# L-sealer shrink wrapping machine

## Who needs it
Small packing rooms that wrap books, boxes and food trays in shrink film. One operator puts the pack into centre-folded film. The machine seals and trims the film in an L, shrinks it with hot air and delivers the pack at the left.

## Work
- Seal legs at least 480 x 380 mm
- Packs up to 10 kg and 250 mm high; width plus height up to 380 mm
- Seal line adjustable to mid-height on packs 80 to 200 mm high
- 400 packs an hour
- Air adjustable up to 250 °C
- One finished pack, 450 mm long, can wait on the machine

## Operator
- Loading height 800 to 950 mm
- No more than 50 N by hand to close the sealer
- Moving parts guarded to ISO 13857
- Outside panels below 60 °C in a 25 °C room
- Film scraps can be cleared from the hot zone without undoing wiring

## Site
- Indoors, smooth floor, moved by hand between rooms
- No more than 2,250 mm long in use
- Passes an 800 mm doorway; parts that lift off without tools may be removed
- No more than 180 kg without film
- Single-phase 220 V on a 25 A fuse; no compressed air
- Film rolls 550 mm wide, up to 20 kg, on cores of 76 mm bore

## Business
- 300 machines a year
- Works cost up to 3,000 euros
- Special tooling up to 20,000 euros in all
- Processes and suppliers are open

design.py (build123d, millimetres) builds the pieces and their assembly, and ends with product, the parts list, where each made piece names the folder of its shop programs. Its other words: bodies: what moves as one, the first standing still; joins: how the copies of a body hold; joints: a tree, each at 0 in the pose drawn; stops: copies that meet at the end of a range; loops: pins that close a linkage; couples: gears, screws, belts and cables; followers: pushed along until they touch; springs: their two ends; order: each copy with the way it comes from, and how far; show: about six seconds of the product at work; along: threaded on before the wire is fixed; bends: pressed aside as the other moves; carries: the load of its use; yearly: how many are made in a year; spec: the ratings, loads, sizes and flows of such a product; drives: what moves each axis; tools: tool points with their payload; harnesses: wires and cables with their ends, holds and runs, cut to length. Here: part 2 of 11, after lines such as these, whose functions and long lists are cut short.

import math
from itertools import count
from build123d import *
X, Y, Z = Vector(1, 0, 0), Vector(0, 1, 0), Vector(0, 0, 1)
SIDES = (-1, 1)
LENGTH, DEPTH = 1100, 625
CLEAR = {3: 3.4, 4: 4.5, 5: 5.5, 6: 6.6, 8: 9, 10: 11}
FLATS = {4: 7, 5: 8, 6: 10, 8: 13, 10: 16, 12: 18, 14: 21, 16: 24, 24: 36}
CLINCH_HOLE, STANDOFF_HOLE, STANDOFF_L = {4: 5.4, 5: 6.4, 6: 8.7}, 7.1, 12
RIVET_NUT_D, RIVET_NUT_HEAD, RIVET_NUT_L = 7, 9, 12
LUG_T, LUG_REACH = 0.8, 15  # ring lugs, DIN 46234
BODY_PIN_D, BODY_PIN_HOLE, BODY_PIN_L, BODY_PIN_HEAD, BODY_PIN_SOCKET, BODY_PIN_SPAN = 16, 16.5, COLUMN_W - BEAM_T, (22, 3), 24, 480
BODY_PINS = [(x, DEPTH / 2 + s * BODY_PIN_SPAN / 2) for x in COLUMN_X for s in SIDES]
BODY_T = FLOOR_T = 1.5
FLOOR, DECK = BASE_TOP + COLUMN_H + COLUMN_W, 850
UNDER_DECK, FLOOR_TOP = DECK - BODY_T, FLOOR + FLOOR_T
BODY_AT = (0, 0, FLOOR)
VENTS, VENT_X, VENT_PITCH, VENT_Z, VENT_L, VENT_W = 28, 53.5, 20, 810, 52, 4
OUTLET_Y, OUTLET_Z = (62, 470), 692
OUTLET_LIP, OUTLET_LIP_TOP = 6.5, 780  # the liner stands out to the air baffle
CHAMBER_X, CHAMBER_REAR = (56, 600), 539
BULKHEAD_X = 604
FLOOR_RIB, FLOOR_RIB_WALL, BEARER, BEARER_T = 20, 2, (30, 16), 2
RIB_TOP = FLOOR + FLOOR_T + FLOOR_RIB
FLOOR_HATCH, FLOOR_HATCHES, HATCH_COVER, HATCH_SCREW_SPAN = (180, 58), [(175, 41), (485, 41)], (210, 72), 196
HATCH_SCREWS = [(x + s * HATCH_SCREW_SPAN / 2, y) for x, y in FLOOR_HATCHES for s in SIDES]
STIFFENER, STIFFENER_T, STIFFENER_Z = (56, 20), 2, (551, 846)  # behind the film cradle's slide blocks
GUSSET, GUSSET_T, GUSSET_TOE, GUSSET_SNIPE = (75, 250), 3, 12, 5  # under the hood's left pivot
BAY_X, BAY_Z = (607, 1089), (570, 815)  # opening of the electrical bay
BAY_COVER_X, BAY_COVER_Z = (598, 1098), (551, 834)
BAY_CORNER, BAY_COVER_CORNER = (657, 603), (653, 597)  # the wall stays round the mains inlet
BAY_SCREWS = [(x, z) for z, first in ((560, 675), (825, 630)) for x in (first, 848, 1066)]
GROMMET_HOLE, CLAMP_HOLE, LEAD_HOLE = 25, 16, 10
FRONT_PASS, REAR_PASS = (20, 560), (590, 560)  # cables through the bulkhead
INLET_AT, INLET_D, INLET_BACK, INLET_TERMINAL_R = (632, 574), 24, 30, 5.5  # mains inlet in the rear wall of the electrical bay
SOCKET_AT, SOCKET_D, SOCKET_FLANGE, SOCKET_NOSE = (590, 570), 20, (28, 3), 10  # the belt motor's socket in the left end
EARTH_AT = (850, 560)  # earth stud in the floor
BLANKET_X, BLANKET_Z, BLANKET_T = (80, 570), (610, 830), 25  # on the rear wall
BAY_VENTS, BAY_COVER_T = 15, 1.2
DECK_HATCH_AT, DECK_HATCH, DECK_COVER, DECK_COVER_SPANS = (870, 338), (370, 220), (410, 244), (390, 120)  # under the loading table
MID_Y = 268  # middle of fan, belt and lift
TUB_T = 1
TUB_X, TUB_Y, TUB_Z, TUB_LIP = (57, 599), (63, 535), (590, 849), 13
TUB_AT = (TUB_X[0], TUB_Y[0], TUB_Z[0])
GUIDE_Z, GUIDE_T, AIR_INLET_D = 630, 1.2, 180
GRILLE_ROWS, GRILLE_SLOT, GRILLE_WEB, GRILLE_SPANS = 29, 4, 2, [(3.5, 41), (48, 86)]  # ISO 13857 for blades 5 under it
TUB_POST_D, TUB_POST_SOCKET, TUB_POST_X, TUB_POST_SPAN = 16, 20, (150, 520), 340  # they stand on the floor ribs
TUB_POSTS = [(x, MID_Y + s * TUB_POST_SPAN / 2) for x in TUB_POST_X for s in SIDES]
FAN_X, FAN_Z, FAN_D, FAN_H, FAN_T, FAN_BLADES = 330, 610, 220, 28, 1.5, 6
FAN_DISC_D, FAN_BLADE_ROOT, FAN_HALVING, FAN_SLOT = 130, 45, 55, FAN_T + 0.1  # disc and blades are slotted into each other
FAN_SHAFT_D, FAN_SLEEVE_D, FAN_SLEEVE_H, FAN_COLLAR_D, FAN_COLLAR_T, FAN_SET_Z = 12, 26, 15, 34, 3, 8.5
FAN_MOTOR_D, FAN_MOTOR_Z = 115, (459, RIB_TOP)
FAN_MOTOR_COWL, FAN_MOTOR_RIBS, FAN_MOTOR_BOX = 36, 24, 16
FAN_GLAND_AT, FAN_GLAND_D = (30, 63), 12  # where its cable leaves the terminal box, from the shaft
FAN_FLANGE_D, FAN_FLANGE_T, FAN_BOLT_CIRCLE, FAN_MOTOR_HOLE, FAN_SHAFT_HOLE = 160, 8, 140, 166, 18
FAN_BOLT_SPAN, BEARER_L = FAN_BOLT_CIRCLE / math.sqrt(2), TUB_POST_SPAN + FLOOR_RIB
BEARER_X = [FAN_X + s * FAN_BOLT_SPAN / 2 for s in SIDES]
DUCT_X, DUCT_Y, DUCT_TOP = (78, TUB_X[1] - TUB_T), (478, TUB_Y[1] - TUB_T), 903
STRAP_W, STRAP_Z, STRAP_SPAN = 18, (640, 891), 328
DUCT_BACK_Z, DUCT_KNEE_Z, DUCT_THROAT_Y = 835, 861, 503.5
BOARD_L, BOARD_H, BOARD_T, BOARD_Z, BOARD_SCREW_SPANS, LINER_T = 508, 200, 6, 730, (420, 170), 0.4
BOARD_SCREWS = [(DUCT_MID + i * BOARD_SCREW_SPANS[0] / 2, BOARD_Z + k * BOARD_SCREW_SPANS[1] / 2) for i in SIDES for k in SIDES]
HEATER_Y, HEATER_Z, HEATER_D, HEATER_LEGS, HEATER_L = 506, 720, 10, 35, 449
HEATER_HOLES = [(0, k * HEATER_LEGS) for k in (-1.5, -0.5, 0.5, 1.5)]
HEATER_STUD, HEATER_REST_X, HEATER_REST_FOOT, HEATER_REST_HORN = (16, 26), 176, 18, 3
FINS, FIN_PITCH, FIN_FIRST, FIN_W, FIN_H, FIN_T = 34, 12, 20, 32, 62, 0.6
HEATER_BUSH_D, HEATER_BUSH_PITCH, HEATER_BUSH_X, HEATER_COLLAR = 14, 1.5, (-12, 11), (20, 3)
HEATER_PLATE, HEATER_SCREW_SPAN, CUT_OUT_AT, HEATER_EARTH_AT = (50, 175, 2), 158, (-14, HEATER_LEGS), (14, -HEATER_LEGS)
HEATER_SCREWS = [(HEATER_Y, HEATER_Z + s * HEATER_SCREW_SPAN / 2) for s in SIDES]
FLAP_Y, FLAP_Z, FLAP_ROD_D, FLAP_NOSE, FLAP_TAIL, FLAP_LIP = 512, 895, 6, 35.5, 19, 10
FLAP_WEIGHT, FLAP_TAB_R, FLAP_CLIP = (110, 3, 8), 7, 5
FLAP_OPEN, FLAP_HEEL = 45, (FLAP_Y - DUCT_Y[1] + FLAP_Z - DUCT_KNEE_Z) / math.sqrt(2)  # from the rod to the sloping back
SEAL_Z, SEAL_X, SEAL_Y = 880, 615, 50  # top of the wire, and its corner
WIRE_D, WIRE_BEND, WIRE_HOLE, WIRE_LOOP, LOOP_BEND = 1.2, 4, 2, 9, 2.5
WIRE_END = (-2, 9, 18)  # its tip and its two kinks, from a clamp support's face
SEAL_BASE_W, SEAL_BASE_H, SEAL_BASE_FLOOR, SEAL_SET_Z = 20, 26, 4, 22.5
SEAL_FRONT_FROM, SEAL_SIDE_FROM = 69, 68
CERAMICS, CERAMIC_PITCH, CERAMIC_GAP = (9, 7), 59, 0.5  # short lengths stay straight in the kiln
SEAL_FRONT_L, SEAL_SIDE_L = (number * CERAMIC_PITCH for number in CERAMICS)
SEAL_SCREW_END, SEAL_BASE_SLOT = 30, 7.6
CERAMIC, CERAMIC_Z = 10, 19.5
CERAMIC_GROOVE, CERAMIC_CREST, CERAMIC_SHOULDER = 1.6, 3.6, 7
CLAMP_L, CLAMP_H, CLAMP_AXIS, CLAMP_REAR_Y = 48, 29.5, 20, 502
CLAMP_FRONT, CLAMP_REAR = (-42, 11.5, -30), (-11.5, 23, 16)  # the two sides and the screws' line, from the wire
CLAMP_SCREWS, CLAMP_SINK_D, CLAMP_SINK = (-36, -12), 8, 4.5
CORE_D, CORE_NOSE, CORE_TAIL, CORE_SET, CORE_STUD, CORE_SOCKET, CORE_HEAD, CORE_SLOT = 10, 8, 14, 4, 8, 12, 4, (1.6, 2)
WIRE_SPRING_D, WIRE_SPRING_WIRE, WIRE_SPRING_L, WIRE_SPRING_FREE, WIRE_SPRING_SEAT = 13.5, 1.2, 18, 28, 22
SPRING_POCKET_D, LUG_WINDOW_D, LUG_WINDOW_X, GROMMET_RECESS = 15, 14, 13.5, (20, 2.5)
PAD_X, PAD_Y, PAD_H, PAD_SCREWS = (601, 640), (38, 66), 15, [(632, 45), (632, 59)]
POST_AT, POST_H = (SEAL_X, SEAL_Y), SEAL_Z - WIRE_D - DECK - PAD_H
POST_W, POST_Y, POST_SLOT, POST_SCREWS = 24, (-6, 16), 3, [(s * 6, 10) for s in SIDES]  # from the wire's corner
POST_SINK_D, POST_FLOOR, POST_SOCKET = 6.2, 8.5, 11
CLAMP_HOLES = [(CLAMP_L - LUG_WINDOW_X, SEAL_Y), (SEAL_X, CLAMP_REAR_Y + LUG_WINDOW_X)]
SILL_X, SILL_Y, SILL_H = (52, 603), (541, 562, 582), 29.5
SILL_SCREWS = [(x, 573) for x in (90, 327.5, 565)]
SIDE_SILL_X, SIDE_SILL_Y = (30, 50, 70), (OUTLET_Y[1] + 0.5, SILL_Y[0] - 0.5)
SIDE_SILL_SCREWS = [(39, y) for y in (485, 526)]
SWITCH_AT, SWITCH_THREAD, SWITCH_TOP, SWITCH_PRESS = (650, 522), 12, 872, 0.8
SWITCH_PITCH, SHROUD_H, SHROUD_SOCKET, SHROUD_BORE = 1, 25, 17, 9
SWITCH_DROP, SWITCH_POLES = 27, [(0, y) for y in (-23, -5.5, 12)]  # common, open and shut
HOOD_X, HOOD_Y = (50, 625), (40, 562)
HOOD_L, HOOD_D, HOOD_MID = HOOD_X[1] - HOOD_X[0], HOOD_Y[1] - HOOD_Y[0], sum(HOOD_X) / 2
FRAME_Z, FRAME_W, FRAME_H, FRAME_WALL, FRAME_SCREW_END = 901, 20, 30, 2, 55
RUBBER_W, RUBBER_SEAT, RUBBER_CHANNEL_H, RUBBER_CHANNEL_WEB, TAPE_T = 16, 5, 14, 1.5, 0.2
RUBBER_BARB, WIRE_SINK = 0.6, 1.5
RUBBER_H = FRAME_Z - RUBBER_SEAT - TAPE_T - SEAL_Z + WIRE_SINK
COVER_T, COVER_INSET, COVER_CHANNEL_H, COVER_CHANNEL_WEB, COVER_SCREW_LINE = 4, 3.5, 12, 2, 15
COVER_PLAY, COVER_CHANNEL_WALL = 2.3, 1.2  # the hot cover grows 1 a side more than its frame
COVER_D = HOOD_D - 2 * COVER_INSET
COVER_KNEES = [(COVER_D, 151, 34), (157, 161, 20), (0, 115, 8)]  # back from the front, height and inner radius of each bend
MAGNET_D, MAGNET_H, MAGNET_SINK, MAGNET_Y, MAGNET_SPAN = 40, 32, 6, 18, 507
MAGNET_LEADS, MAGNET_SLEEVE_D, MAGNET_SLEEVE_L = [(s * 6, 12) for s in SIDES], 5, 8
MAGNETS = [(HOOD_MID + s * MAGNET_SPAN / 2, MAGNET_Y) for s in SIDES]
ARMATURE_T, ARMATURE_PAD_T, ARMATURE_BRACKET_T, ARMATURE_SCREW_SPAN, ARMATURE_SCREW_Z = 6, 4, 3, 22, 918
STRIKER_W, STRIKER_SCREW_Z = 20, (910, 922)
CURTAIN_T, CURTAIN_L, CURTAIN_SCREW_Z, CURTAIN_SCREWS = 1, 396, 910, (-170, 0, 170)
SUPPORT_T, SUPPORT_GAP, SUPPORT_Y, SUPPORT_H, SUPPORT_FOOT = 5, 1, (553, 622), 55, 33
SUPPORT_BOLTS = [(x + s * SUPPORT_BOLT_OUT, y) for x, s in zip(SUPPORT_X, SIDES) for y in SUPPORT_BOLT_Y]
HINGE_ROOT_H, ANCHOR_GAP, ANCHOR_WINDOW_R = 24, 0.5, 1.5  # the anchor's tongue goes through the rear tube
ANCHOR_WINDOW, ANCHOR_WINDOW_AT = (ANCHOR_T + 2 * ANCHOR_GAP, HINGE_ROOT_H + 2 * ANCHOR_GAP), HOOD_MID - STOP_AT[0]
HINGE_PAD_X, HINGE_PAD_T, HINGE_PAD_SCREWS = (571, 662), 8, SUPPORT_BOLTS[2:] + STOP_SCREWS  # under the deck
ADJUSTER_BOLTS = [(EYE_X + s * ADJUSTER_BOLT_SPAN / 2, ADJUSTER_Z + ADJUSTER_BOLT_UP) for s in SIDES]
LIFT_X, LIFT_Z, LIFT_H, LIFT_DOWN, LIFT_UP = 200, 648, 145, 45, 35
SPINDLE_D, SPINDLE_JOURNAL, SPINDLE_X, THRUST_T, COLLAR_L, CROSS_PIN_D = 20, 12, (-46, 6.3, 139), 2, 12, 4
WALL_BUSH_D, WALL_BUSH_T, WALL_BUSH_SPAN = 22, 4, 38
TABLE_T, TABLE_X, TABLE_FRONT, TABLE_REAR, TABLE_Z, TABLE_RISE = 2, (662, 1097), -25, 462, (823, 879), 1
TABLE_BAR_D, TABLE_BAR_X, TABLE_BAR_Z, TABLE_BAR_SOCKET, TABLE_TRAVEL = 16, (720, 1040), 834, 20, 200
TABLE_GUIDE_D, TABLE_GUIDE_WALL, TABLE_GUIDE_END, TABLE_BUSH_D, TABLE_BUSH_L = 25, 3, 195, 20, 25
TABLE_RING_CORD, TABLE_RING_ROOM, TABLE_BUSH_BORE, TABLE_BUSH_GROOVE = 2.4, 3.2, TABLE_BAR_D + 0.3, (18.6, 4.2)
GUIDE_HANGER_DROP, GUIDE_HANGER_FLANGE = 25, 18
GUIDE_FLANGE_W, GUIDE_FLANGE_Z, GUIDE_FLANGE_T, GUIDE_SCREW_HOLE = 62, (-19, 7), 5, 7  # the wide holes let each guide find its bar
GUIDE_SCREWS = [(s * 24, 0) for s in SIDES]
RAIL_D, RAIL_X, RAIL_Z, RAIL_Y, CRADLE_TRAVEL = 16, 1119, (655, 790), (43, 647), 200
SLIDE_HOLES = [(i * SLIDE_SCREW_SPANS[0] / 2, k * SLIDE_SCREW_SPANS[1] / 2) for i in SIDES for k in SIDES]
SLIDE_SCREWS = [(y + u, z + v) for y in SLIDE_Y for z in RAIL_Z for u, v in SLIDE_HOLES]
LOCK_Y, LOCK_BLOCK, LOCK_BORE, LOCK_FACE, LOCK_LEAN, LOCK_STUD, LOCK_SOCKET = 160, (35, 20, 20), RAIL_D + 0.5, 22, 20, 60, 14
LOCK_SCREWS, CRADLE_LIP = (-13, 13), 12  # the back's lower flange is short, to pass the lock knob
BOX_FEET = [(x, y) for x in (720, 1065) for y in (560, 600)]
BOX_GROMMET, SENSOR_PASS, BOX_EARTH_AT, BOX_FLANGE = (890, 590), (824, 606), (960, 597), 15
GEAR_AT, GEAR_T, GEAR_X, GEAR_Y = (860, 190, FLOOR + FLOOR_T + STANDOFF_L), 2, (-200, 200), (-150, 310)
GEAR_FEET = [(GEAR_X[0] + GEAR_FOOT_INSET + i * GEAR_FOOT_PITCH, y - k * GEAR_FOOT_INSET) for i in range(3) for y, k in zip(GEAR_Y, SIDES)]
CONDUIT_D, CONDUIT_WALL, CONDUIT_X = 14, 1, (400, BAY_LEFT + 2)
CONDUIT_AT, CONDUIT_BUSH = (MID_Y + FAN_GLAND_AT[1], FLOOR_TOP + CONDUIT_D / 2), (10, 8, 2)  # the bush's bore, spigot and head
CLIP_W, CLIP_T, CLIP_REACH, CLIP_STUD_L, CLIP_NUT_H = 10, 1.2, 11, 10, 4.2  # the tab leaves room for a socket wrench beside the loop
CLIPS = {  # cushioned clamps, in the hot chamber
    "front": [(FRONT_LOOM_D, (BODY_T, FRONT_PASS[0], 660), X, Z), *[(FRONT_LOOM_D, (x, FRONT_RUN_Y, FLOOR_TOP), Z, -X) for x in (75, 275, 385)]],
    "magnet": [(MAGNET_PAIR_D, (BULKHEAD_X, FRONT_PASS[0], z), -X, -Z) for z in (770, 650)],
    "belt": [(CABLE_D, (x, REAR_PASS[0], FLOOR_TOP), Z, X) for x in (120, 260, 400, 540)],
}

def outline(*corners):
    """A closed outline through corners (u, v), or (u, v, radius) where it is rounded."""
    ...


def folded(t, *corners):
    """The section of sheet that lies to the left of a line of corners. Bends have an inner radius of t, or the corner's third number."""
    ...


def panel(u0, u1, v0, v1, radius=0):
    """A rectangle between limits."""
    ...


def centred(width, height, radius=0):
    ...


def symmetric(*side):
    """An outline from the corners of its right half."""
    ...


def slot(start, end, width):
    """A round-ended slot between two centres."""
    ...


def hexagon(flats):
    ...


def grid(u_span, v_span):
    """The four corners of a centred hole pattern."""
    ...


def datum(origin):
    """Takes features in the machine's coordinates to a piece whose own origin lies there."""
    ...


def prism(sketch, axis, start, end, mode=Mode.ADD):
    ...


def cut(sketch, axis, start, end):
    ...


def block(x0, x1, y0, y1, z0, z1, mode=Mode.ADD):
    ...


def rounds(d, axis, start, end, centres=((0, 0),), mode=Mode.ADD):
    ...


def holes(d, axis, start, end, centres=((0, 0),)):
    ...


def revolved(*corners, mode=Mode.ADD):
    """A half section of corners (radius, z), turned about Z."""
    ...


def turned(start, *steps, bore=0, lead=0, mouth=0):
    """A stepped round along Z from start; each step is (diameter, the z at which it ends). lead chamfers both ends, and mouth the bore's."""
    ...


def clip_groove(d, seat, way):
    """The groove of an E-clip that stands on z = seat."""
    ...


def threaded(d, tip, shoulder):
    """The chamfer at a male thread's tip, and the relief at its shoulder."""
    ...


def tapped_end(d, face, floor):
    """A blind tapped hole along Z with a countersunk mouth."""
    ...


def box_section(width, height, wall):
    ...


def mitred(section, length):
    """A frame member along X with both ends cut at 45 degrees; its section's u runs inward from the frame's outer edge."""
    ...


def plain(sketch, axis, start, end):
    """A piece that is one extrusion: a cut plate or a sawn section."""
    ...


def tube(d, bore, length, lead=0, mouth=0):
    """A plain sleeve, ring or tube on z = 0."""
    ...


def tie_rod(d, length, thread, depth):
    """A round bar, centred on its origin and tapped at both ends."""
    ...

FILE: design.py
# Body


def seal_screws(length):
    """Where a seal base is screwed down, from its start."""
    return SEAL_SCREW_END, length / 2, length - SEAL_SCREW_END


SEAL_SCREWS = [(SEAL_FRONT_FROM + s, SEAL_Y) for s in seal_screws(SEAL_FRONT_L)] + [(SEAL_X, SEAL_SIDE_FROM + s) for s in seal_screws(SEAL_SIDE_L)]
CLAMP_FEET = [(CLAMP_L + s, SEAL_Y + CLAMP_FRONT[2]) for s in CLAMP_SCREWS] + [(SEAL_X + CLAMP_REAR[2], CLAMP_REAR_Y - s) for s in CLAMP_SCREWS]
DECK_COVER_SCREWS = [(DECK_HATCH_AT[0] + u, DECK_HATCH_AT[1] + v) for u, v in grid(*DECK_COVER_SPANS)]
DECK_NUTS = {4: SEAL_SCREWS + CLAMP_FEET + PAD_SCREWS + SILL_SCREWS + SIDE_SILL_SCREWS + DECK_COVER_SCREWS, 5: MAGNETS + BOX_FEET,
    6: SUPPORT_BOLTS[:2]}
REAR_NUTS = {4: BAY_SCREWS, 6: ADJUSTER_BOLTS}


def clip_stud(d, under, out, along):
    """Where the stud of a cable clamp leaves its sheet."""
    return Vector(under) - out.cross(along) * (CLIP_REACH + d / 2)


def stud_holes(axis, face):
    """The centres of the cable clamps' studs that stand on this face of a sheet."""
    studs = [clip_stud(*clip) for run in CLIPS.values() for clip in run if Vector(clip[1]).dot(axis) == face]
    return [tuple(stud.dot(other) for other in (X, Y, Z) if other != axis) for stud in studs]


def notched_panel(x, z, corner, r):
    """A rectangle between limits without its lower left corner."""
    return outline((corner[0], z[0], r), (x[1], z[0], r), (x[1], z[1], r), (x[0], z[1], r), (x[0], corner[1], r), (*corner, r))


def make_body_wrap():
    """Front wall, deck and rear wall, folded from one sheet."""
    (x0, x1), (y0, y1) = CHAMBER_X, OUTLET_Y
    deck, front, rear = (Z, UNDER_DECK, DECK), (Y, 0, BODY_T), (Y, DEPTH - BODY_T, DEPTH)
    vents = Sketch([Pos(VENT_X + k * VENT_PITCH, VENT_Z) * centred(VENT_W, VENT_L, VENT_W / 2) for k in range(VENTS)])
    with BuildPart() as p, datum(BODY_AT):
        prism(folded(BODY_T, (DEPTH, FLOOR), (DEPTH, DECK), (0, DECK), (0, FLOOR)), X, 0, LENGTH)
        cut(outline((0, y0), (x1, y0), (x1, CHAMBER_REAR), (x0, CHAMBER_REAR), (x0, y1), (0, y1)), *deck)
        for size, centres in DECK_NUTS.items():
            holes(CLINCH_HOLE[size], *deck, centres)
        holes(CLEAR[6], *deck, HINGE_PAD_SCREWS)
        holes(CLAMP_HOLE, *deck, CLAMP_HOLES)
        holes(LEAD_HOLE, *deck, [SENSOR_PASS])
        holes(MAGNET_SLEEVE_D + 1, *deck, [(x + u, y + v) for x, y in MAGNETS for u, v in MAGNET_LEADS])
        holes(SWITCH_THREAD + 0.5, *deck, [SWITCH_AT])
        holes(GROMMET_HOLE, *deck, [BOX_GROMMET])
        cut(Pos(*DECK_HATCH_AT) * centred(*DECK_HATCH, 10), *deck)
        cut(vents, *front)
        holes(TABLE_BUSH_D + 1, *front, [(x, TABLE_BAR_Z) for x in TABLE_BAR_X])
        holes(GUIDE_SCREW_HOLE, *front, [(x + u, TABLE_BAR_Z + v) for x in TABLE_BAR_X for u, v in GUIDE_SCREWS])
        cut(notched_panel(BAY_X, BAY_Z, BAY_CORNER, 5), *rear)
        for size, centres in REAR_NUTS.items():
            holes(CLINCH_HOLE[size], *rear, centres)
        holes(INLET_D + 0.5, *rear, [INLET_AT])
    return p.part


def make_body_floor():
    through = (Z, FLOOR, FLOOR + FLOOR_T)
    with BuildPart() as p, datum(BODY_AT):
        prism(panel(BODY_T, LENGTH - BODY_T, BODY_T, DEPTH - BODY_T), *through)
        holes(FAN_MOTOR_HOLE, *through, [(FAN_X, MID_Y)])
        holes(BODY_PIN_D + 0.2, *through, BODY_PINS)
        holes(CLEAR[8], *through, TUB_POSTS)
        holes(CLEAR[5], *through, [(GEAR_AT[0] + u, GEAR_AT[1] + v) for u, v in GEAR_FEET])
        holes(5, *through, [EARTH_AT])
        holes(4, *through, stud_holes(Z, FLOOR_TOP))
        with Locations(*FLOOR_HATCHES):
            cut(centred(*FLOOR_HATCH, 10), *through)
        holes(CLINCH_HOLE[4], *through, HATCH_SCREWS)
    return p.part


def make_floor_cover():
    """With it off, a hand reaches the leads of the magnets and of the wire's front clamp."""
    with BuildPart() as p:
        prism(centred(*HATCH_COVER, 6), Z, -FLOOR_T, 0)
        holes(CLEAR[4], Z, -FLOOR_T, 0, [(s * HATCH_SCREW_SPAN / 2, 0) for s in SIDES])
    return p.part


def body_section(bottom):
    """The inside of the wrap, from a height up."""
    return outline((BODY_T, bottom), (DEPTH - BODY_T, bottom), (DEPTH - BODY_T, UNDER_DECK, BODY_T), (BODY_T, UNDER_DECK, BODY_T))


def make_body_end_left():
    through = (X, 0, BODY_T)
    with BuildPart() as p, datum(BODY_AT):
        prism(body_section(FLOOR), *through)
        cut(panel(OUTLET_Y[0] - BODY_T, OUTLET_Y[1] + BODY_T, OUTLET_Z - BODY_T, DECK + 5, 2 * BODY_T), *through)  # the liner passes through
        holes(WALL_BUSH_D + 0.2, *through, [(MID_Y, LIFT_Z)])
        holes(CLINCH_HOLE[4], *through, [(MID_Y + s * WALL_BUSH_SPAN / 2, LIFT_Z) for s in SIDES])
        holes(SOCKET_D + 0.5, *through, [SOCKET_AT])
        holes(4, *through, stud_holes(X, BODY_T))
    return p.part


def make_body_end_right():
    with BuildPart() as p, datum(BODY_AT):
        prism(body_section(FLOOR), X, 0, BODY_T)
        holes(CLEAR[6], X, 0, BODY_T, SLIDE_SCREWS + [(LOCK_Y, RAIL_Z[0] + z) for z in LOCK_SCREWS])  # wide, to set the blocks in line
    return p.part


def make_bulkhead():
    with BuildPart() as p, datum(BODY_AT):
        prism(body_section(FLOOR + FLOOR_T), X, 0, BODY_T)
        cut(Pos(HEATER_Y, HEATER_Z) * centred(HEATER_PLATE[0] + 10, HEATER_PLATE[1] + 10, 5), X, 0, BODY_T)
        cut(panel(SUPPORT_Y[0] - 0.5, DEPTH, UNDER_DECK - HINGE_PAD_T, DECK, 0.5), X, 0, BODY_T)  # seat of the hinge pad
        holes(CLAMP_HOLE, X, 0, BODY_T, [FRONT_PASS, REAR_PASS])
        cut(slot(CONDUIT_AT, (CONDUIT_AT[0], FLOOR), CONDUIT_D + 0.5), X, 0, BODY_T)
        holes(4, X, 0, BODY_T, stud_holes(X, BULKHEAD_X))
    return p.part


def make_outlet_liner():
    wide, high = OUTLET_Y[1] - OUTLET_Y[0], UNDER_DECK - OUTLET_Z
    with BuildPart() as p:
        prism(folded(BODY_T, (wide, high), (wide, 0), (0, 0), (0, high)), X, -OUTLET_LIP, CHAMBER_X[0])
        block(-OUTLET_LIP, 0, -BODY_T, wide + BODY_T, OUTLET_LIP_TOP - OUTLET_Z, high, Mode.SUBTRACT)
    return p.part


def make_floor_rib():
    with BuildPart() as p:
        prism(box_section(FLOOR_RIB, FLOOR_RIB, FLOOR_RIB_WALL), X, BODY_T, BULKHEAD_X)
        holes(CLEAR[8], Z, -FLOOR_RIB, FLOOR_RIB, [(x, 0) for x in TUB_POST_X])
    return p.part


def make_motor_bearer():
    """Two of them lie across the floor ribs and carry the fan motor, so stiffly that it rings well above its 47 turns a second."""
    half, high = BEARER[0] / 2, BEARER[1]
    with BuildPart() as p:
        prism(folded(BEARER_T, (-half, high), (-half, 0), (half, 0), (half, high)), Y, -BEARER_L / 2, BEARER_L / 2)
        holes(CLINCH_HOLE[6], Z, 0, BEARER_T, [(0, s * FAN_BOLT_SPAN / 2) for s in SIDES])
    return p.part


def make_end_stiffener():
    """It leads the overhung weight of cradle and film roll from the slide blocks to the floor and the deck."""
    (wide, deep), t = STIFFENER, STIFFENER_T
    with BuildPart() as p, datum((0, 0, STIFFENER_Z[0])):
        prism(folded(t, (-deep, -wide / 2), (0, -wide / 2), (0, wide / 2), (-deep, wide / 2)), Z, *STIFFENER_Z)
        holes(CLEAR[6], X, -t, 0, [(u, z + v) for z in RAIL_Z for u, v in SLIDE_HOLES])
    return p.part


def make_hinge_gusset():
    """The wound torsion bar presses the pivot down on the deck and pulls the adjuster up the rear wall; this ties the two."""
    (long, high), toe, snipe = GUSSET, GUSSET_TOE, GUSSET_SNIPE
    return plain(outline((0, -high), (0, -snipe), (-snipe, 0), (-long, 0), (-long, -toe, 2), (-toe, -high, 2)), X, -GUSSET_T / 2, GUSSET_T / 2)


def make_hinge_pad():
    """It ties the hood's right pivot and its opening stop to the bulkhead."""
    with BuildPart() as p, datum((HINGE_PAD_X[0], SUPPORT_Y[0], 0)):
        prism(panel(*HINGE_PAD_X, *SUPPORT_Y, 4), Z, -HINGE_PAD_T, 0)
        holes(6, Z, -HINGE_PAD_T, 0, HINGE_PAD_SCREWS)
    return p.part


def make_body_pin():
    with BuildPart() as p:
        turned(-BODY_PIN_L, (BODY_PIN_D, FLOOR_T), (BODY_PIN_HEAD[0], FLOOR_T + BODY_PIN_HEAD[1]), lead=1)
        tapped_end(8, -BODY_PIN_L, BODY_PIN_SOCKET - BODY_PIN_L)
    return p.part


def make_table_guide():
    length = TABLE_GUIDE_END - BODY_T
    with BuildPart() as p:
        turned(0, (TABLE_GUIDE_D, length), bore=TABLE_GUIDE_D - 2 * TABLE_GUIDE_WALL)
        holes(TABLE_BUSH_D, Z, 0, TABLE_BUSH_L + TABLE_RING_ROOM)
        holes(TABLE_BUSH_D, Z, length - TABLE_BUSH_L - TABLE_RING_ROOM, length)
        holes(4, Y, 0, TABLE_GUIDE_D, [(0, z) for z in (TABLE_BUSH_L / 2, length - TABLE_BUSH_L / 2)])
    return p.part


def make_guide_flange():
    """One is welded to each end of a guide tube. Their screws are tightened with the table in place."""
    half = GUIDE_FLANGE_W / 2
    with BuildPart() as p:
        prism(panel(-half, half, *GUIDE_FLANGE_Z, 4), Y, 0, GUIDE_FLANGE_T)
        cut(slot((0, 0), (0, TABLE_GUIDE_D), TABLE_GUIDE_D + 0.1), Y, 0, GUIDE_FLANGE_T)
        holes(5, Y, 0, GUIDE_FLANGE_T, GUIDE_SCREWS)
    return p.part


def make_guide_hanger():
    """It spans the electrical bay in front of the hatch, spot welded under the deck, and holds the rear ends of both guides."""
    top, t = UNDER_DECK - TABLE_BAR_Z, TABLE_T
    with BuildPart() as p, datum((TABLE_BAR_X[0], 0, 0)):
        prism(folded(t, (GUIDE_HANGER_FLANGE, top), (0, top), (0, -GUIDE_HANGER_DROP)), X, BULKHEAD_X + BODY_T, LENGTH - BODY_T)
        with Locations(*[(x, 0) for x in TABLE_BAR_X]):
            cut(slot((0, 0), (0, top), TABLE_BUSH_D), Y, 0, GUIDE_HANGER_FLANGE)
            holes(GUIDE_SCREW_HOLE, Y, 0, t, GUIDE_SCREWS)
    return p.part


def make_electrical_cover():
    with BuildPart() as p, datum((BAY_COVER_X[0], 0, BAY_COVER_Z[0])):
        prism(notched_panel(BAY_COVER_X, BAY_COVER_Z, BAY_COVER_CORNER, 4), Y, 0, BAY_COVER_T)
        holes(CLEAR[4], Y, 0, BAY_COVER_T, BAY_SCREWS)
        rows = [(sum(BAY_X) / 2 + (k - BAY_VENTS // 2) * VENT_PITCH, z) for k in range(BAY_VENTS) for z in (BAY_Z[0] + VENT_L, BAY_Z[1] - VENT_L)]
        cut(Sketch([Pos(*c) * centred(VENT_W, VENT_L, VENT_W / 2) for c in rows]), Y, 0, BAY_COVER_T)
    return p.part


def make_deck_cover():
    """With the table drawn forward and this off, a screwdriver comes straight down on the terminals of both rails."""
    with BuildPart() as p:
        prism(centred(*DECK_COVER, 8), Z, 0, BAY_COVER_T)
        holes(CLEAR[4], Z, 0, BAY_COVER_T, grid(*DECK_COVER_SPANS))
    return p.part


# Hot air


def make_fan_box():
    """The lip of its rear wall covers the gap to the deck without touching the paint."""
    (y0, y1), (z0, z1), lip = TUB_Y, TUB_Z, DECK + 0.5
    with BuildPart() as p, datum(TUB_AT):
        prism(folded(TUB_T, (y0, z1), (y0, z0), (y1, z0), (y1, lip), (y1 + TUB_LIP, lip)), X, *TUB_X)
        holes(FAN_SHAFT_HOLE, Z, z0, z0 + TUB_T, [(FAN_X, MID_Y)])
        holes(TUB_POST_D + 0.1, Z, z0, z0 + TUB_T, TUB_POSTS)
        holes(CLEAR[4], Y, y1 - TUB_T, y1, BOARD_SCREWS)
    return p.part


def tub_section():
    y0, y1, z0 = TUB_Y[0] + TUB_T, TUB_Y[1] - TUB_T, TUB_Z[0] + TUB_T
    return outline((y0, z0, TUB_T), (y1, z0, TUB_T), (y1, TUB_Z[1]), (y0, TUB_Z[1]))


def heater_window():
    return Pos(HEATER_Y, HEATER_Z) * centred(FIN_W + 4, 2 * HEATER_LEGS + FIN_H + 4, 2)


def make_fan_box_end_left():
    through = (X, TUB_X[0], TUB_X[0] + TUB_T)
    with BuildPart() as p, datum(TUB_AT):
        prism(tub_section(), *through)
        cut(panel(*OUTLET_Y, OUTLET_Z, DECK + 5, BODY_T), *through)
        holes(SPINDLE_D + 2, *through, [(MID_Y, LIFT_Z)])
    return p.part


def make_fan_box_end_right():
    through = (X, TUB_X[0], TUB_X[0] + TUB_T)
    with BuildPart() as p, datum(TUB_AT):
        prism(tub_section(), *through)
        cut(heater_window(), *through)
        holes(CLEAR[5], *through, HEATER_SCREWS)
    return p.part


def make_fan_box_post():
    """A bolt from under the body holds it on a floor rib; a rail stud goes into its top."""
    return tie_rod(TUB_POST_D, GUIDE_Z - RIB_TOP, 8, TUB_POST_SOCKET)


def make_heater_box():
    (x0, x1), (y0, y1) = DUCT_X, DUCT_Y
    with BuildPart() as p, datum(TUB_AT):
        prism(folded(TUB_T, (x0, y1), (x0, y0), (x1, y0), (x1, y1)), Z, GUIDE_Z, DUCT_TOP)
        cut(outline((FLAP_Y + 6, DUCT_TOP), (y1, SEAL_Z), (y1, DUCT_TOP)), X, x0, x1)
        holes(FLAP_ROD_D + 0.2, X, x0, x1, [(FLAP_Y, FLAP_Z)])
        cut(heater_window(), X, x1 - TUB_T, x1)
        holes(CLINCH_HOLE[5], X, x1 - TUB_T, x1, HEATER_SCREWS)
        holes(CLEAR[4], Y, y0, y0 + TUB_T, BOARD_SCREWS)
    return p.part


def make_heater_box_back():
    """It rises in front of the flap's rod, so that the shut flap keeps the heat in."""
    half, rear = (DUCT_X[1] - DUCT_X[0]) / 2 - TUB_T, DUCT_Y[1]
    corners = (rear, DUCT_BACK_Z), (rear, DUCT_KNEE_Z), (DUCT_THROAT_Y, DUCT_KNEE_Z + rear - DUCT_THROAT_Y), (DUCT_THROAT_Y, DUCT_TOP - 0.3)
    with BuildPart() as p, datum((0, rear, DUCT_BACK_Z)):
        prism(folded(TUB_T, *corners), X, -half, half)
    return p.part


def make_heater_box_strap():
    return plain(panel(-STRAP_W / 2, STRAP_W / 2, 0, STRAP_Z[1] - STRAP_Z[0]), Y, -TUB_T, 0)


def make_insulating_board():
    with BuildPart() as p:
        prism(centred(BOARD_L, BOARD_H), Z, 0, BOARD_T)
        holes(CLEAR[4], Z, 0, BOARD_T, grid(*BOARD_SCREW_SPANS))
    return p.part


def make_board_liner():
    """A tray over the board's face and edges, so that the blast carries no fibre to the pack."""
    t = LINER_T
    x, y, rim, relief = BOARD_L / 2 + 1, BOARD_H / 2 + 1, 0.3 - BOARD_T, 3 * t
    with BuildPart() as p:
        prism(folded(t, (y, rim), (y, t), (-y, t), (-y, rim)), X, relief - x, x - relief)
        prism(folded(t, (x, rim), (x, t), (-x, t), (-x, rim)), Y, relief - y, y - relief)
        holes(CLEAR[5], Z, 0, t, grid(*BOARD_SCREW_SPANS))
    return p.part


def make_floor_blanket():
    through = (Z, RIB_TOP, TUB_Z[0] - 1.5)
    with BuildPart() as p, datum(TUB_AT):
        prism(panel(*TUB_X, *TUB_Y), *through)
        holes(FAN_SHAFT_HOLE + 12, *through, [(FAN_X, MID_Y)])
        holes(TUB_POST_D + 2, *through, TUB_POSTS)
        with Locations(*[(x, MID_Y) for x in BEARER_X]):
            cut(centred(BEARER[0] + 2, BEARER_L + 2), *through)
    return p.part


def make_rear_blanket():
    return plain(centred(BLANKET_X[1] - BLANKET_X[0], BLANKET_Z[1] - BLANKET_Z[0]), Y, -BLANKET_T, 0)

def grille():
    """The rows of slots that make up the fan's inlet."""
    rows = [(k - GRILLE_ROWS // 2) * (GRILLE_SLOT + GRILLE_WEB) for k in range(GRILLE_ROWS)]
    rims = [math.sqrt((AIR_INLET_D - GRILLE_SLOT) ** 2 / 4 - x**2) for x in rows]
    return Sketch([slot((x, s * start), (x, s * min(end, rim)), GRILLE_SLOT)
        for x, rim in zip(rows, rims) for start, end in GRILLE_SPANS if rim > start for s in SIDES])


def make_air_guide():
    x0, x1, y0, y1 = TUB_X[0] + 2, TUB_X[1] - 2, TUB_Y[0] + 2, TUB_Y[1] - 2
    notch_x, notch_y = DUCT_X[0] - 1, DUCT_Y[0] - 3.5
    through = (Z, GUIDE_Z, GUIDE_Z + GUIDE_T)
    with BuildPart() as p, datum(TUB_AT):
        prism(outline((x0, y0), (x1, y0), (x1, notch_y), (notch_x, notch_y), (notch_x, y1), (x0, y1)), *through)
        with Locations((FAN_X, MID_Y)):
            cut(grille(), *through)  # the fan's inlet, and its finger guard
        holes(CLEAR[8], *through, TUB_POSTS)
    return p.part


def make_fan():
    """The disc holds each blade at half its height, so that the blade's pull of 140 N lies in the disc's plane and bends nothing."""
    with BuildPart() as p:
        rounds(FAN_DISC_D, Z, 0, FAN_T)
        with PolarLocations(0, FAN_BLADES):
            block(FAN_HALVING, FAN_DISC_D / 2, -FAN_SLOT / 2, FAN_SLOT / 2, 0, FAN_T, Mode.SUBTRACT)
        holes(FAN_SLEEVE_D + 0.1, Z, 0, FAN_T)
    return p.part


def make_fan_blade():
    through = (Y, -FAN_T / 2, FAN_T / 2)
    with BuildPart() as p:
        prism(panel(FAN_BLADE_ROOT, FAN_D / 2, -FAN_H / 2, FAN_H / 2, 3), *through)
        cut(panel(FAN_BLADE_ROOT, FAN_HALVING, -FAN_SLOT / 2, FAN_SLOT / 2), *through)
    return p.part


def make_fan_sleeve():
    with BuildPart() as p:
        turned(-FAN_COLLAR_T, (FAN_COLLAR_D, 0), (FAN_SLEEVE_D, FAN_SLEEVE_H), bore=FAN_SHAFT_D, lead=0.5, mouth=0.5)
        holes(6, X, 0, FAN_SLEEVE_D, [(0, FAN_SET_Z)])
    return p.part


def make_fan_motor():
    """Its own fan draws air in through the cowl's slots and blows it along the ribs."""
    r, low = FAN_MOTOR_D / 2, FAN_MOTOR_Z[0] - FAN_MOTOR_Z[1]
    with BuildPart() as p:
        revolved((0, low), (r - 14, low, 8), (r - 8, low + 14), (r, low + 14, 3), (r, -FAN_FLANGE_T), (0, -FAN_FLANGE_T))
        with PolarLocations(0, FAN_MOTOR_RIBS):
            cut(outline((r - 6, -5), (r, -6), (r, 6), (r - 6, 5)), Z, low + FAN_MOTOR_COWL, -FAN_FLANGE_T)
            block(r / 3, r - 21, -1.5, 1.5, low, low + 2, Mode.SUBTRACT)
        rounds(FAN_FLANGE_D, Z, -FAN_FLANGE_T, 0)
        prism(panel(r - 12, r + FAN_MOTOR_BOX, -20, 20, 4), Z, -50, -FAN_FLANGE_T)  # terminal box
        rounds(FAN_GLAND_D, Y, -FAN_GLAND_AT[0], 0, [(FAN_GLAND_AT[1], CONDUIT_AT[1] - FAN_MOTOR_Z[1])])
        holes(CLEAR[6], Z, -FAN_FLANGE_T, 0, grid(FAN_BOLT_SPAN, FAN_BOLT_SPAN))
        holes(FAN_SHAFT_D + 0.05, Z, -60, 0)
    return p.part


def make_fan_motor_shaft():
    top = FAN_Z + FAN_SLEEVE_H - FAN_MOTOR_Z[1]
    with BuildPart() as p:
        turned(-60, (FAN_SHAFT_D - 0.02, top), lead=0.5)
        block(FAN_SHAFT_D / 2 - 1, FAN_SHAFT_D, -6, 6, top - 12, top, Mode.SUBTRACT)
    return p.part


def make_heater():
    """A finned hairpin whose two threaded bushes stand through the plate at x = 0."""
    r, legs = HEATER_LEGS / 2, [(0, s * HEATER_LEGS / 2) for s in SIDES]
    bend = r + HEATER_D / 2 - HEATER_L
    with BuildPart() as p:
        with BuildSketch(Plane.YZ.offset(bend)):
            with Locations(legs[0]):
                Circle(HEATER_D / 2)
        revolve(axis=Axis((bend, 0, 0), Y), revolution_arc=180)
        rounds(HEATER_D, X, bend, 0, legs)
        rounds(HEATER_BUSH_D, X, *HEATER_BUSH_X, legs)
        rounds(HEATER_COLLAR[0], X, -HEATER_COLLAR[1], 0, legs)
        rounds(8, X, HEATER_BUSH_X[1], HEATER_STUD[0], legs)  # ceramic beads
        rounds(4, X, *HEATER_STUD, legs)
        with Locations(*[(-FIN_FIRST - k * FIN_PITCH, 0) for k in range(FINS)]):
            prism(centred(FIN_W, FIN_H), X, -FIN_T, 0)
    return p.part


def make_heater_rest():
    """The lowest heater leg lies in its notch, and slides there as it grows with the heat."""
    leg, half = HEATER_Z + HEATER_HOLES[0][1] - TUB_Z[0] - TUB_T, FIN_W / 2
    with BuildPart() as p:
        prism(folded(TUB_T, (0, leg + HEATER_REST_HORN), (0, 0), (HEATER_REST_FOOT, 0)), Y, -half, half)
        cut(slot((0, leg + 0.25), (0, leg + HEATER_D), HEATER_D + 0.5), X, 0, TUB_T)
    return p.part


def make_heater_plate():
    wide, high, t = HEATER_PLATE
    with BuildPart() as p:
        prism(centred(wide, high, 4), X, 0, t)
        holes(HEATER_BUSH_D + 0.5, X, 0, t, HEATER_HOLES)
        holes(CLEAR[5], X, 0, t, [(0, s * HEATER_SCREW_SPAN / 2) for s in SIDES])
        holes(5, X, 0, t, [(0, 0), HEATER_EARTH_AT])
        holes(4, X, 0, t, [CUT_OUT_AT])
    return p.part


def make_thermocouple():
    with BuildPart() as p:
        turned(-120, (3, -8), (5, 18))
        prism(hexagon(10), Z, 0, 5)
    return p.part


def make_cut_out():
    with BuildPart() as p:
        turned(-6, (4, 0), (14, 14))
        for s in SIDES:
            block(s * 4, s * 4.8, -3, 3, 14, 21)
    return p.part


def make_flap():
    """The heels of its pivot tabs come down on the heater box's sloping back, so that the blast can't throw it past its balance."""
    half, up, t, r = (DUCT_X[1] - DUCT_X[0]) / 2 - TUB_T - 0.5, DUCT_TOP - FLAP_Z, TUB_T, FLAP_TAB_R
    with BuildPart() as p:
        prism(folded(t, (half, -FLAP_HEEL), (half, up + t), (-half, up + t), (-half, -FLAP_HEEL)), Y, -r, r)  # pivot tabs
        prism(outline((-r, 2 * up), (-r, -FLAP_HEEL, r + 2), (r, -FLAP_HEEL, 1), (r, 2 * up)), X, -half, half, Mode.INTERSECT)
        prism(folded(t, (-FLAP_NOSE, up - FLAP_LIP), (-FLAP_NOSE, up), (FLAP_TAIL, up)), X, 3 - half, half - 3)
        holes(FLAP_ROD_D + 0.2, X, -half, half)
    return p.part


def make_flap_weight():
    long, t, high = FLAP_WEIGHT
    return plain(panel(-long / 2, long / 2, 0, high, 2), Y, -t, 0)


def make_flap_rod():
    half = (DUCT_X[1] - DUCT_X[0]) / 2 + 0.1
    with BuildPart() as p:
        turned(-half - 3, (FLAP_ROD_D, half + 3), lead=0.5)
        for s in SIDES:
            clip_groove(FLAP_CLIP, s * half, s)
    return p.part


# Lower seal


def ceramic_places(length):
    """The middle of each ceramic on a seal base, from its start."""
    return [(k + 0.5) * CERAMIC_PITCH for k in range(length // CERAMIC_PITCH)]


def seal_base(length):
    half, seat = SEAL_BASE_W / 2, CERAMIC / 2
    with BuildPart() as p:
        block(0, length, -half, half, 0, SEAL_BASE_H)
        cut(panel(-seat, seat + 0.2, CERAMIC_Z, SEAL_BASE_H), X, 0, length)
        cut(panel(-SEAL_BASE_SLOT / 2, SEAL_BASE_SLOT / 2, SEAL_BASE_FLOOR, CERAMIC_Z), X, 0, length)  # room for the screws' heads
        holes(CLEAR[4], Z, 0, SEAL_BASE_FLOOR, [(s, 0) for s in seal_screws(length)])
        holes(4, Y, 0, half, [(s, SEAL_SET_Z) for s in ceramic_places(length)])
    return p.part


def make_seal_base_front():
    return seal_base(SEAL_FRONT_L)


def make_seal_base_side():
    return seal_base(SEAL_SIDE_L)


def make_ceramic():
    """Its ridge gathers the rubber's pressure on the wire."""
    half, long, floor = CERAMIC / 2, CERAMIC_PITCH - CERAMIC_GAP, SEAL_Z - WIRE_D - DECK - CERAMIC_Z
    ridge = (half, CERAMIC_SHOULDER), (CERAMIC_CREST / 2, CERAMIC), (CERAMIC_GROOVE / 2, CERAMIC), (CERAMIC_GROOVE / 2, floor)
    return plain(symmetric((half - 0.5, 0), (half, 0.5), *ridge), X, -long / 2, long / 2)


def wire_corners():
    """The sealing wire's line from the corner of the L, where it loops down round the post's horn; both ends dip into their clamps."""
    dip, left, rear = DECK + CLAMP_AXIS - SEAL_Z + WIRE_D / 2, CLAMP_L - SEAL_X, CLAMP_REAR_Y - SEAL_Y
    end, loop = list(zip(WIRE_END, (dip, dip, 0))), [WIRE_LOOP * corner for corner in (X, X - Z, -Z, Vector())]
    return [*[Vector(left + s, 0, z) for s, z in end], *loop, *[Vector(0, rear - s, z) for s, z in reversed(end)]]


WIRE_RADII = [WIRE_BEND] * 2 + [LOOP_BEND] * 3 + [WIRE_BEND] * 3


def make_sealing_wire():
    with BuildPart() as p:
        with BuildLine() as path:
            FilletPolyline(*wire_corners(), radius=WIRE_RADII)
        with BuildSketch(Plane(path.line @ 0, z_dir=path.line % 0)):
            Circle(WIRE_D / 2)
        sweep(path=path.wire())
    return p.part


def clamp_support(y0, y1, screw_line):
    """Window and grommet let core, lug and lead slide 5 outward; the longer leg of the wire grows 3.6 in the longest pulse."""
    screws = [(x, screw_line) for x in CLAMP_SCREWS]
    with BuildPart() as p:
        prism(panel(-CLAMP_L, 0, y0, y1, 2), Z, 0, CLAMP_H)
        holes(CORE_D, X, -CLAMP_L, 0, [(0, CLAMP_AXIS)])
        holes(SPRING_POCKET_D, X, -CLAMP_L, -WIRE_SPRING_SEAT, [(0, CLAMP_AXIS)])
        holes(LUG_WINDOW_D, Z, 0, CLAMP_AXIS + CORE_D / 2 + 0.5, [(-LUG_WINDOW_X, 0)])  # the lead comes up from under the deck
        holes(GROMMET_RECESS[0], Z, 0, GROMMET_RECESS[1], [(-LUG_WINDOW_X, 0)])
        holes(CLEAR[4], Z, 0, CLAMP_H, screws)
        holes(CLAMP_SINK_D, Z, CLAMP_H - CLAMP_SINK, CLAMP_H, screws)
    return p.part


def make_clamp_support_front():
    return clamp_support(*CLAMP_FRONT)


def make_clamp_support_rear():
    return clamp_support(*CLAMP_REAR)


def make_copper_core():
    """Two set screws pinch the wire between them."""
    with BuildPart() as p:
        turned(-CORE_TAIL, (CORE_D - 0.1, CORE_NOSE), bore=WIRE_HOLE, lead=0.5)
        tapped_end(5, -CORE_TAIL, CORE_SOCKET - CORE_TAIL)
        holes(3, X, -CORE_D, CORE_D, [(0, CORE_SET)])
    return p.part


def make_iron_core():
    """It clamps the lead's lug to the copper core, and the spring pushes on its head."""
    head, shoulder, (wide, deep) = -WIRE_SPRING_SEAT - WIRE_SPRING_L, -CORE_TAIL - LUG_T, CORE_SLOT
    with BuildPart() as p:
        turned(head - CORE_HEAD, (SPRING_POCKET_D - 1, head), (CORE_D - 0.1, shoulder), (5, shoulder + CORE_STUD), lead=0.5)
        threaded(5, shoulder + CORE_STUD, shoulder)
        cut(centred(wide, SPRING_POCKET_D), Z, head - CORE_HEAD, head - CORE_HEAD + deep)  # screwdriver slot
    return p.part


def make_wire_spring():
    return tube(WIRE_SPRING_D, WIRE_SPRING_D - 2 * WIRE_SPRING_WIRE, WIRE_SPRING_L)


def make_corner_pad():
    with BuildPart() as p, datum((*POST_AT, 0)):
        prism(panel(*PAD_X, *PAD_Y, 4), Z, 0, PAD_H)
        with Locations(POST_AT):
            holes(3, Z, PAD_H - POST_SOCKET, PAD_H, POST_SCREWS)
        holes(CLEAR[4], Z, 0, PAD_H, PAD_SCREWS)
    return p.part


def make_corner_post():
    """A ceramic cleat, so that the corner is as hot as the legs. The front leg goes over its horn, down and under it, up through the slot
    and away over the saddle as the side leg: the wire can't lift, and its own pull draws the loop to the horn's root."""
    (front, rear), r = POST_Y, WIRE_D / 2
    horn, saddle = panel(r, WIRE_LOOP - r, POST_H + WIRE_D - WIRE_LOOP, POST_H, LOOP_BEND - r), (r, POST_H, WIRE_BEND - r)
    half, ledge = POST_W / 2, r - POST_SLOT
    with BuildPart() as p:
        prism(outline((-half, front, 2), (ledge, front, 1), (ledge, r), (half, r, 1), (half, rear, 2), (-half, rear, 2)), Z, 0, POST_H)
        cut(panel(front, rear, 0, POST_H) - outline((r, 0), (rear, 0), (rear, POST_H), saddle), X, ledge, r)
        prism(horn, Y, front, r)
        holes(CLEAR[3], Z, 0, POST_H, POST_SCREWS)
        holes(POST_SINK_D, Z, POST_FLOOR, POST_H, POST_SCREWS)
    return p.part


def make_rear_sill():
    front, web, rear = (y - SILL_Y[1] for y in SILL_Y)
    with BuildPart() as p:
        prism(folded(BODY_T, (rear, BODY_T), (web, BODY_T), (web, SILL_H), (front, SILL_H)), X, 0, SILL_X[1] - SILL_X[0])
        holes(CLEAR[4], Z, 0, BODY_T, [(x - SILL_X[0], y - SILL_Y[1]) for x, y in SILL_SCREWS])
    return p.part


def make_side_sill():
    """It shuts the chamber under the hood's left side, from the curtain to the rear sill."""
    t, (foot, web, lip), (front, rear) = BODY_T, SIDE_SILL_X, SIDE_SILL_Y
    with BuildPart() as p, datum((web, front, 0)):
        prism(folded(t, (lip, SILL_H), (web, SILL_H), (web, t), (foot, t)), Y, front, rear)
        block(web, web + t, rear, SILL_Y[1], 2 * t + 0.5, SILL_H - 2 * t - 0.5)
        holes(CLEAR[4], Z, 0, t, SIDE_SILL_SCREWS)
    return p.part


def make_electromagnet():
    with BuildPart() as p:
        turned(0, (MAGNET_D, MAGNET_H), bore=CLEAR[5], lead=0.5)
        holes(10, Z, MAGNET_H - MAGNET_SINK, MAGNET_H)
        revolved((9, MAGNET_H), (9, MAGNET_H - 0.5), (17, MAGNET_H - 0.5), (17, MAGNET_H), mode=Mode.SUBTRACT)  # the potted coil
        rounds(MAGNET_SLEEVE_D, Z, -MAGNET_SLEEVE_L, 0, MAGNET_LEADS)  # insulating sleeves take its two leads through the deck
    return p.part


def make_microswitch():
    with BuildPart() as p:
        block(-8.5, 8.5, -30, 19, -24, 0)
        rounds(SWITCH_THREAD, Z, 0, 15)
        rounds(7, Z, -SWITCH_DROP, -24, SWITCH_POLES)
        holes(7.1, Z, -6, 15)
    return p.part


def make_microswitch_plunger():
    top = SWITCH_TOP - UNDER_DECK
    with BuildPart() as p:
        revolved((0, 0), (3.5, 0), (3.5, top, 2), (0, top))
    return p.part


def make_switch_shroud():
    """The microswitch's nut. It stands above the plunger, so that only the striker's bolt can fire the wire, and no finger."""
    with BuildPart() as p:
        prism(hexagon(FLATS[SWITCH_THREAD]), Z, 0, SHROUD_H)
        tapped_end(SWITCH_THREAD, 0, SHROUD_SOCKET)
        holes(SHROUD_BORE, Z, 0, SHROUD_H)
    return p.part


# Hood


def frame_screws(length):
    """Where the channels are screwed to a frame member, from its middle."""
    return FRAME_SCREW_END - length / 2, 0, length / 2 - FRAME_SCREW_END


def hood_tube(length, d, side_holes, inner=False):
    """A frame tube, tapped above and below for the channels, with side_holes (along, z) of diameter d in its outer or inner wall."""
    with BuildPart() as p:
        mitred(Pos(FRAME_W / 2, FRAME_H / 2) * box_section(FRAME_W, FRAME_H, FRAME_WALL), length)
        holes(4, Z, 0, FRAME_H / 2, [(s, FRAME_W / 2) for s in frame_screws(length)])
        holes(4, Z, FRAME_H / 2, FRAME_H, [(s, COVER_SCREW_LINE) for s in frame_screws(length)])
        holes(d, Y, FRAME_W / 2, FRAME_W if inner else 0, [(s, z - FRAME_Z) for s, z in side_holes])
    return p.part


ARMATURE_HOLES = [(i * MAGNET_SPAN / 2 + k * ARMATURE_SCREW_SPAN / 2, ARMATURE_SCREW_Z) for i in SIDES for k in SIDES]


def make_hood_tube_front():
    with BuildPart() as p:
        add(hood_tube(HOOD_L, RIVET_NUT_D, ARMATURE_HOLES))
        with Locations(*[Plane((s, 0, z - FRAME_Z), z_dir=-Y) for s, z in ARMATURE_HOLES]):
            CounterSinkHole(RIVET_NUT_D / 2, RIVET_NUT_HEAD / 2, FRAME_WALL, 90)
    return p.part


def make_hood_tube_rear():
    with BuildPart() as p:
        add(hood_tube(HOOD_L, 4, [(0, z) for z in STRIKER_SCREW_Z], inner=True))
        cut(Pos(ANCHOR_WINDOW_AT, FRAME_H / 2) * centred(*ANCHOR_WINDOW, ANCHOR_WINDOW_R), Y, 0, FRAME_W)
    return p.part


def make_hood_tube_left():
    return hood_tube(HOOD_D, 4, [(sum(HOOD_Y) / 2 - MID_Y - s, CURTAIN_SCREW_Z) for s in CURTAIN_SCREWS])


def make_hood_tube_right():
    return hood_tube(HOOD_D, 4, [(SWITCH_AT[1] - sum(HOOD_Y) / 2, z) for z in STRIKER_SCREW_Z])


RUBBER_WALL = (FRAME_W - RUBBER_W) / 2
BARBED_WALL = [(RUBBER_WALL, -RUBBER_CHANNEL_H), (RUBBER_WALL + RUBBER_BARB, 2 - RUBBER_CHANNEL_H), (RUBBER_WALL, 2 - RUBBER_CHANNEL_H),
    (RUBBER_WALL, -RUBBER_SEAT)]


def both_halves(*side):
    """A section that is symmetric about the middle of a frame tube."""
    return outline(*side, *[(FRAME_W - u, v) for u, v in reversed(side)])


def rubber_channel(length):
    ledge = 5
    with BuildPart() as p:
        mitred(both_halves((0, 0), (0, -RUBBER_CHANNEL_H), *BARBED_WALL, (ledge, -RUBBER_SEAT), (ledge, -RUBBER_CHANNEL_WEB)), length)
        holes(CLEAR[4], Z, -RUBBER_CHANNEL_WEB, 0, [(s, FRAME_W / 2) for s in frame_screws(length)])
    return p.part


def make_rubber_channel_long():
    return rubber_channel(HOOD_L)


def make_rubber_channel_short():
    return rubber_channel(HOOD_D)


def rubber_strip(length):
    """Silicone sponge, 80 kPa at a quarter's squeeze. The magnets draw it on to the wire with 200 N over the whole L, 140 kPa on the film."""
    with BuildPart() as p:
        mitred(both_halves((RUBBER_WALL, -RUBBER_SEAT - RUBBER_H), *BARBED_WALL), length)
    return p.part


def tape(length):
    face = -RUBBER_SEAT - RUBBER_H
    with BuildPart() as p:
        mitred(panel(RUBBER_WALL, RUBBER_WALL + RUBBER_W, face - TAPE_T, face), length)
    return p.part


def make_rubber_strip_long():
    return rubber_strip(HOOD_L)


def make_rubber_strip_short():
    return rubber_strip(HOOD_D)


def make_tape_long():
    return tape(HOOD_L)


def make_tape_short():
    return tape(HOOD_D)


def cover_channel(length):
    """The cover floats in its slot on a bed of elastic silicone sealant."""
    web, wall, high = COVER_CHANNEL_WEB, COVER_CHANNEL_WALL, COVER_CHANNEL_H
    outer, inner = COVER_INSET - COVER_PLAY, COVER_INSET + COVER_T + COVER_PLAY
    with BuildPart() as p:
        mitred(outline((0, 0), (FRAME_W, 0), (FRAME_W, web), (inner + wall, web), (inner + wall, high), (0, high)), length)
        cut(panel(outer, inner, web, high), X, -length / 2, length / 2)
        holes(CLEAR[4], Z, 0, web, [(s, COVER_SCREW_LINE) for s in frame_screws(length)])
    return p.part


def make_cover_channel_long():
    return cover_channel(HOOD_L)


def make_cover_channel_short():
    return cover_channel(HOOD_D)


def make_cover_roof():
    half = HOOD_L / 2 - COVER_INSET - COVER_T
    return plain(folded(COVER_T, (COVER_D, 0), *COVER_KNEES, (0, 0)), X, -half, half)


def make_cover_side():
    return plain(outline((0, 0), (COVER_D, 0), *[(u, v, r + COVER_T) for u, v, r in COVER_KNEES]), X, -COVER_T / 2, COVER_T / 2)
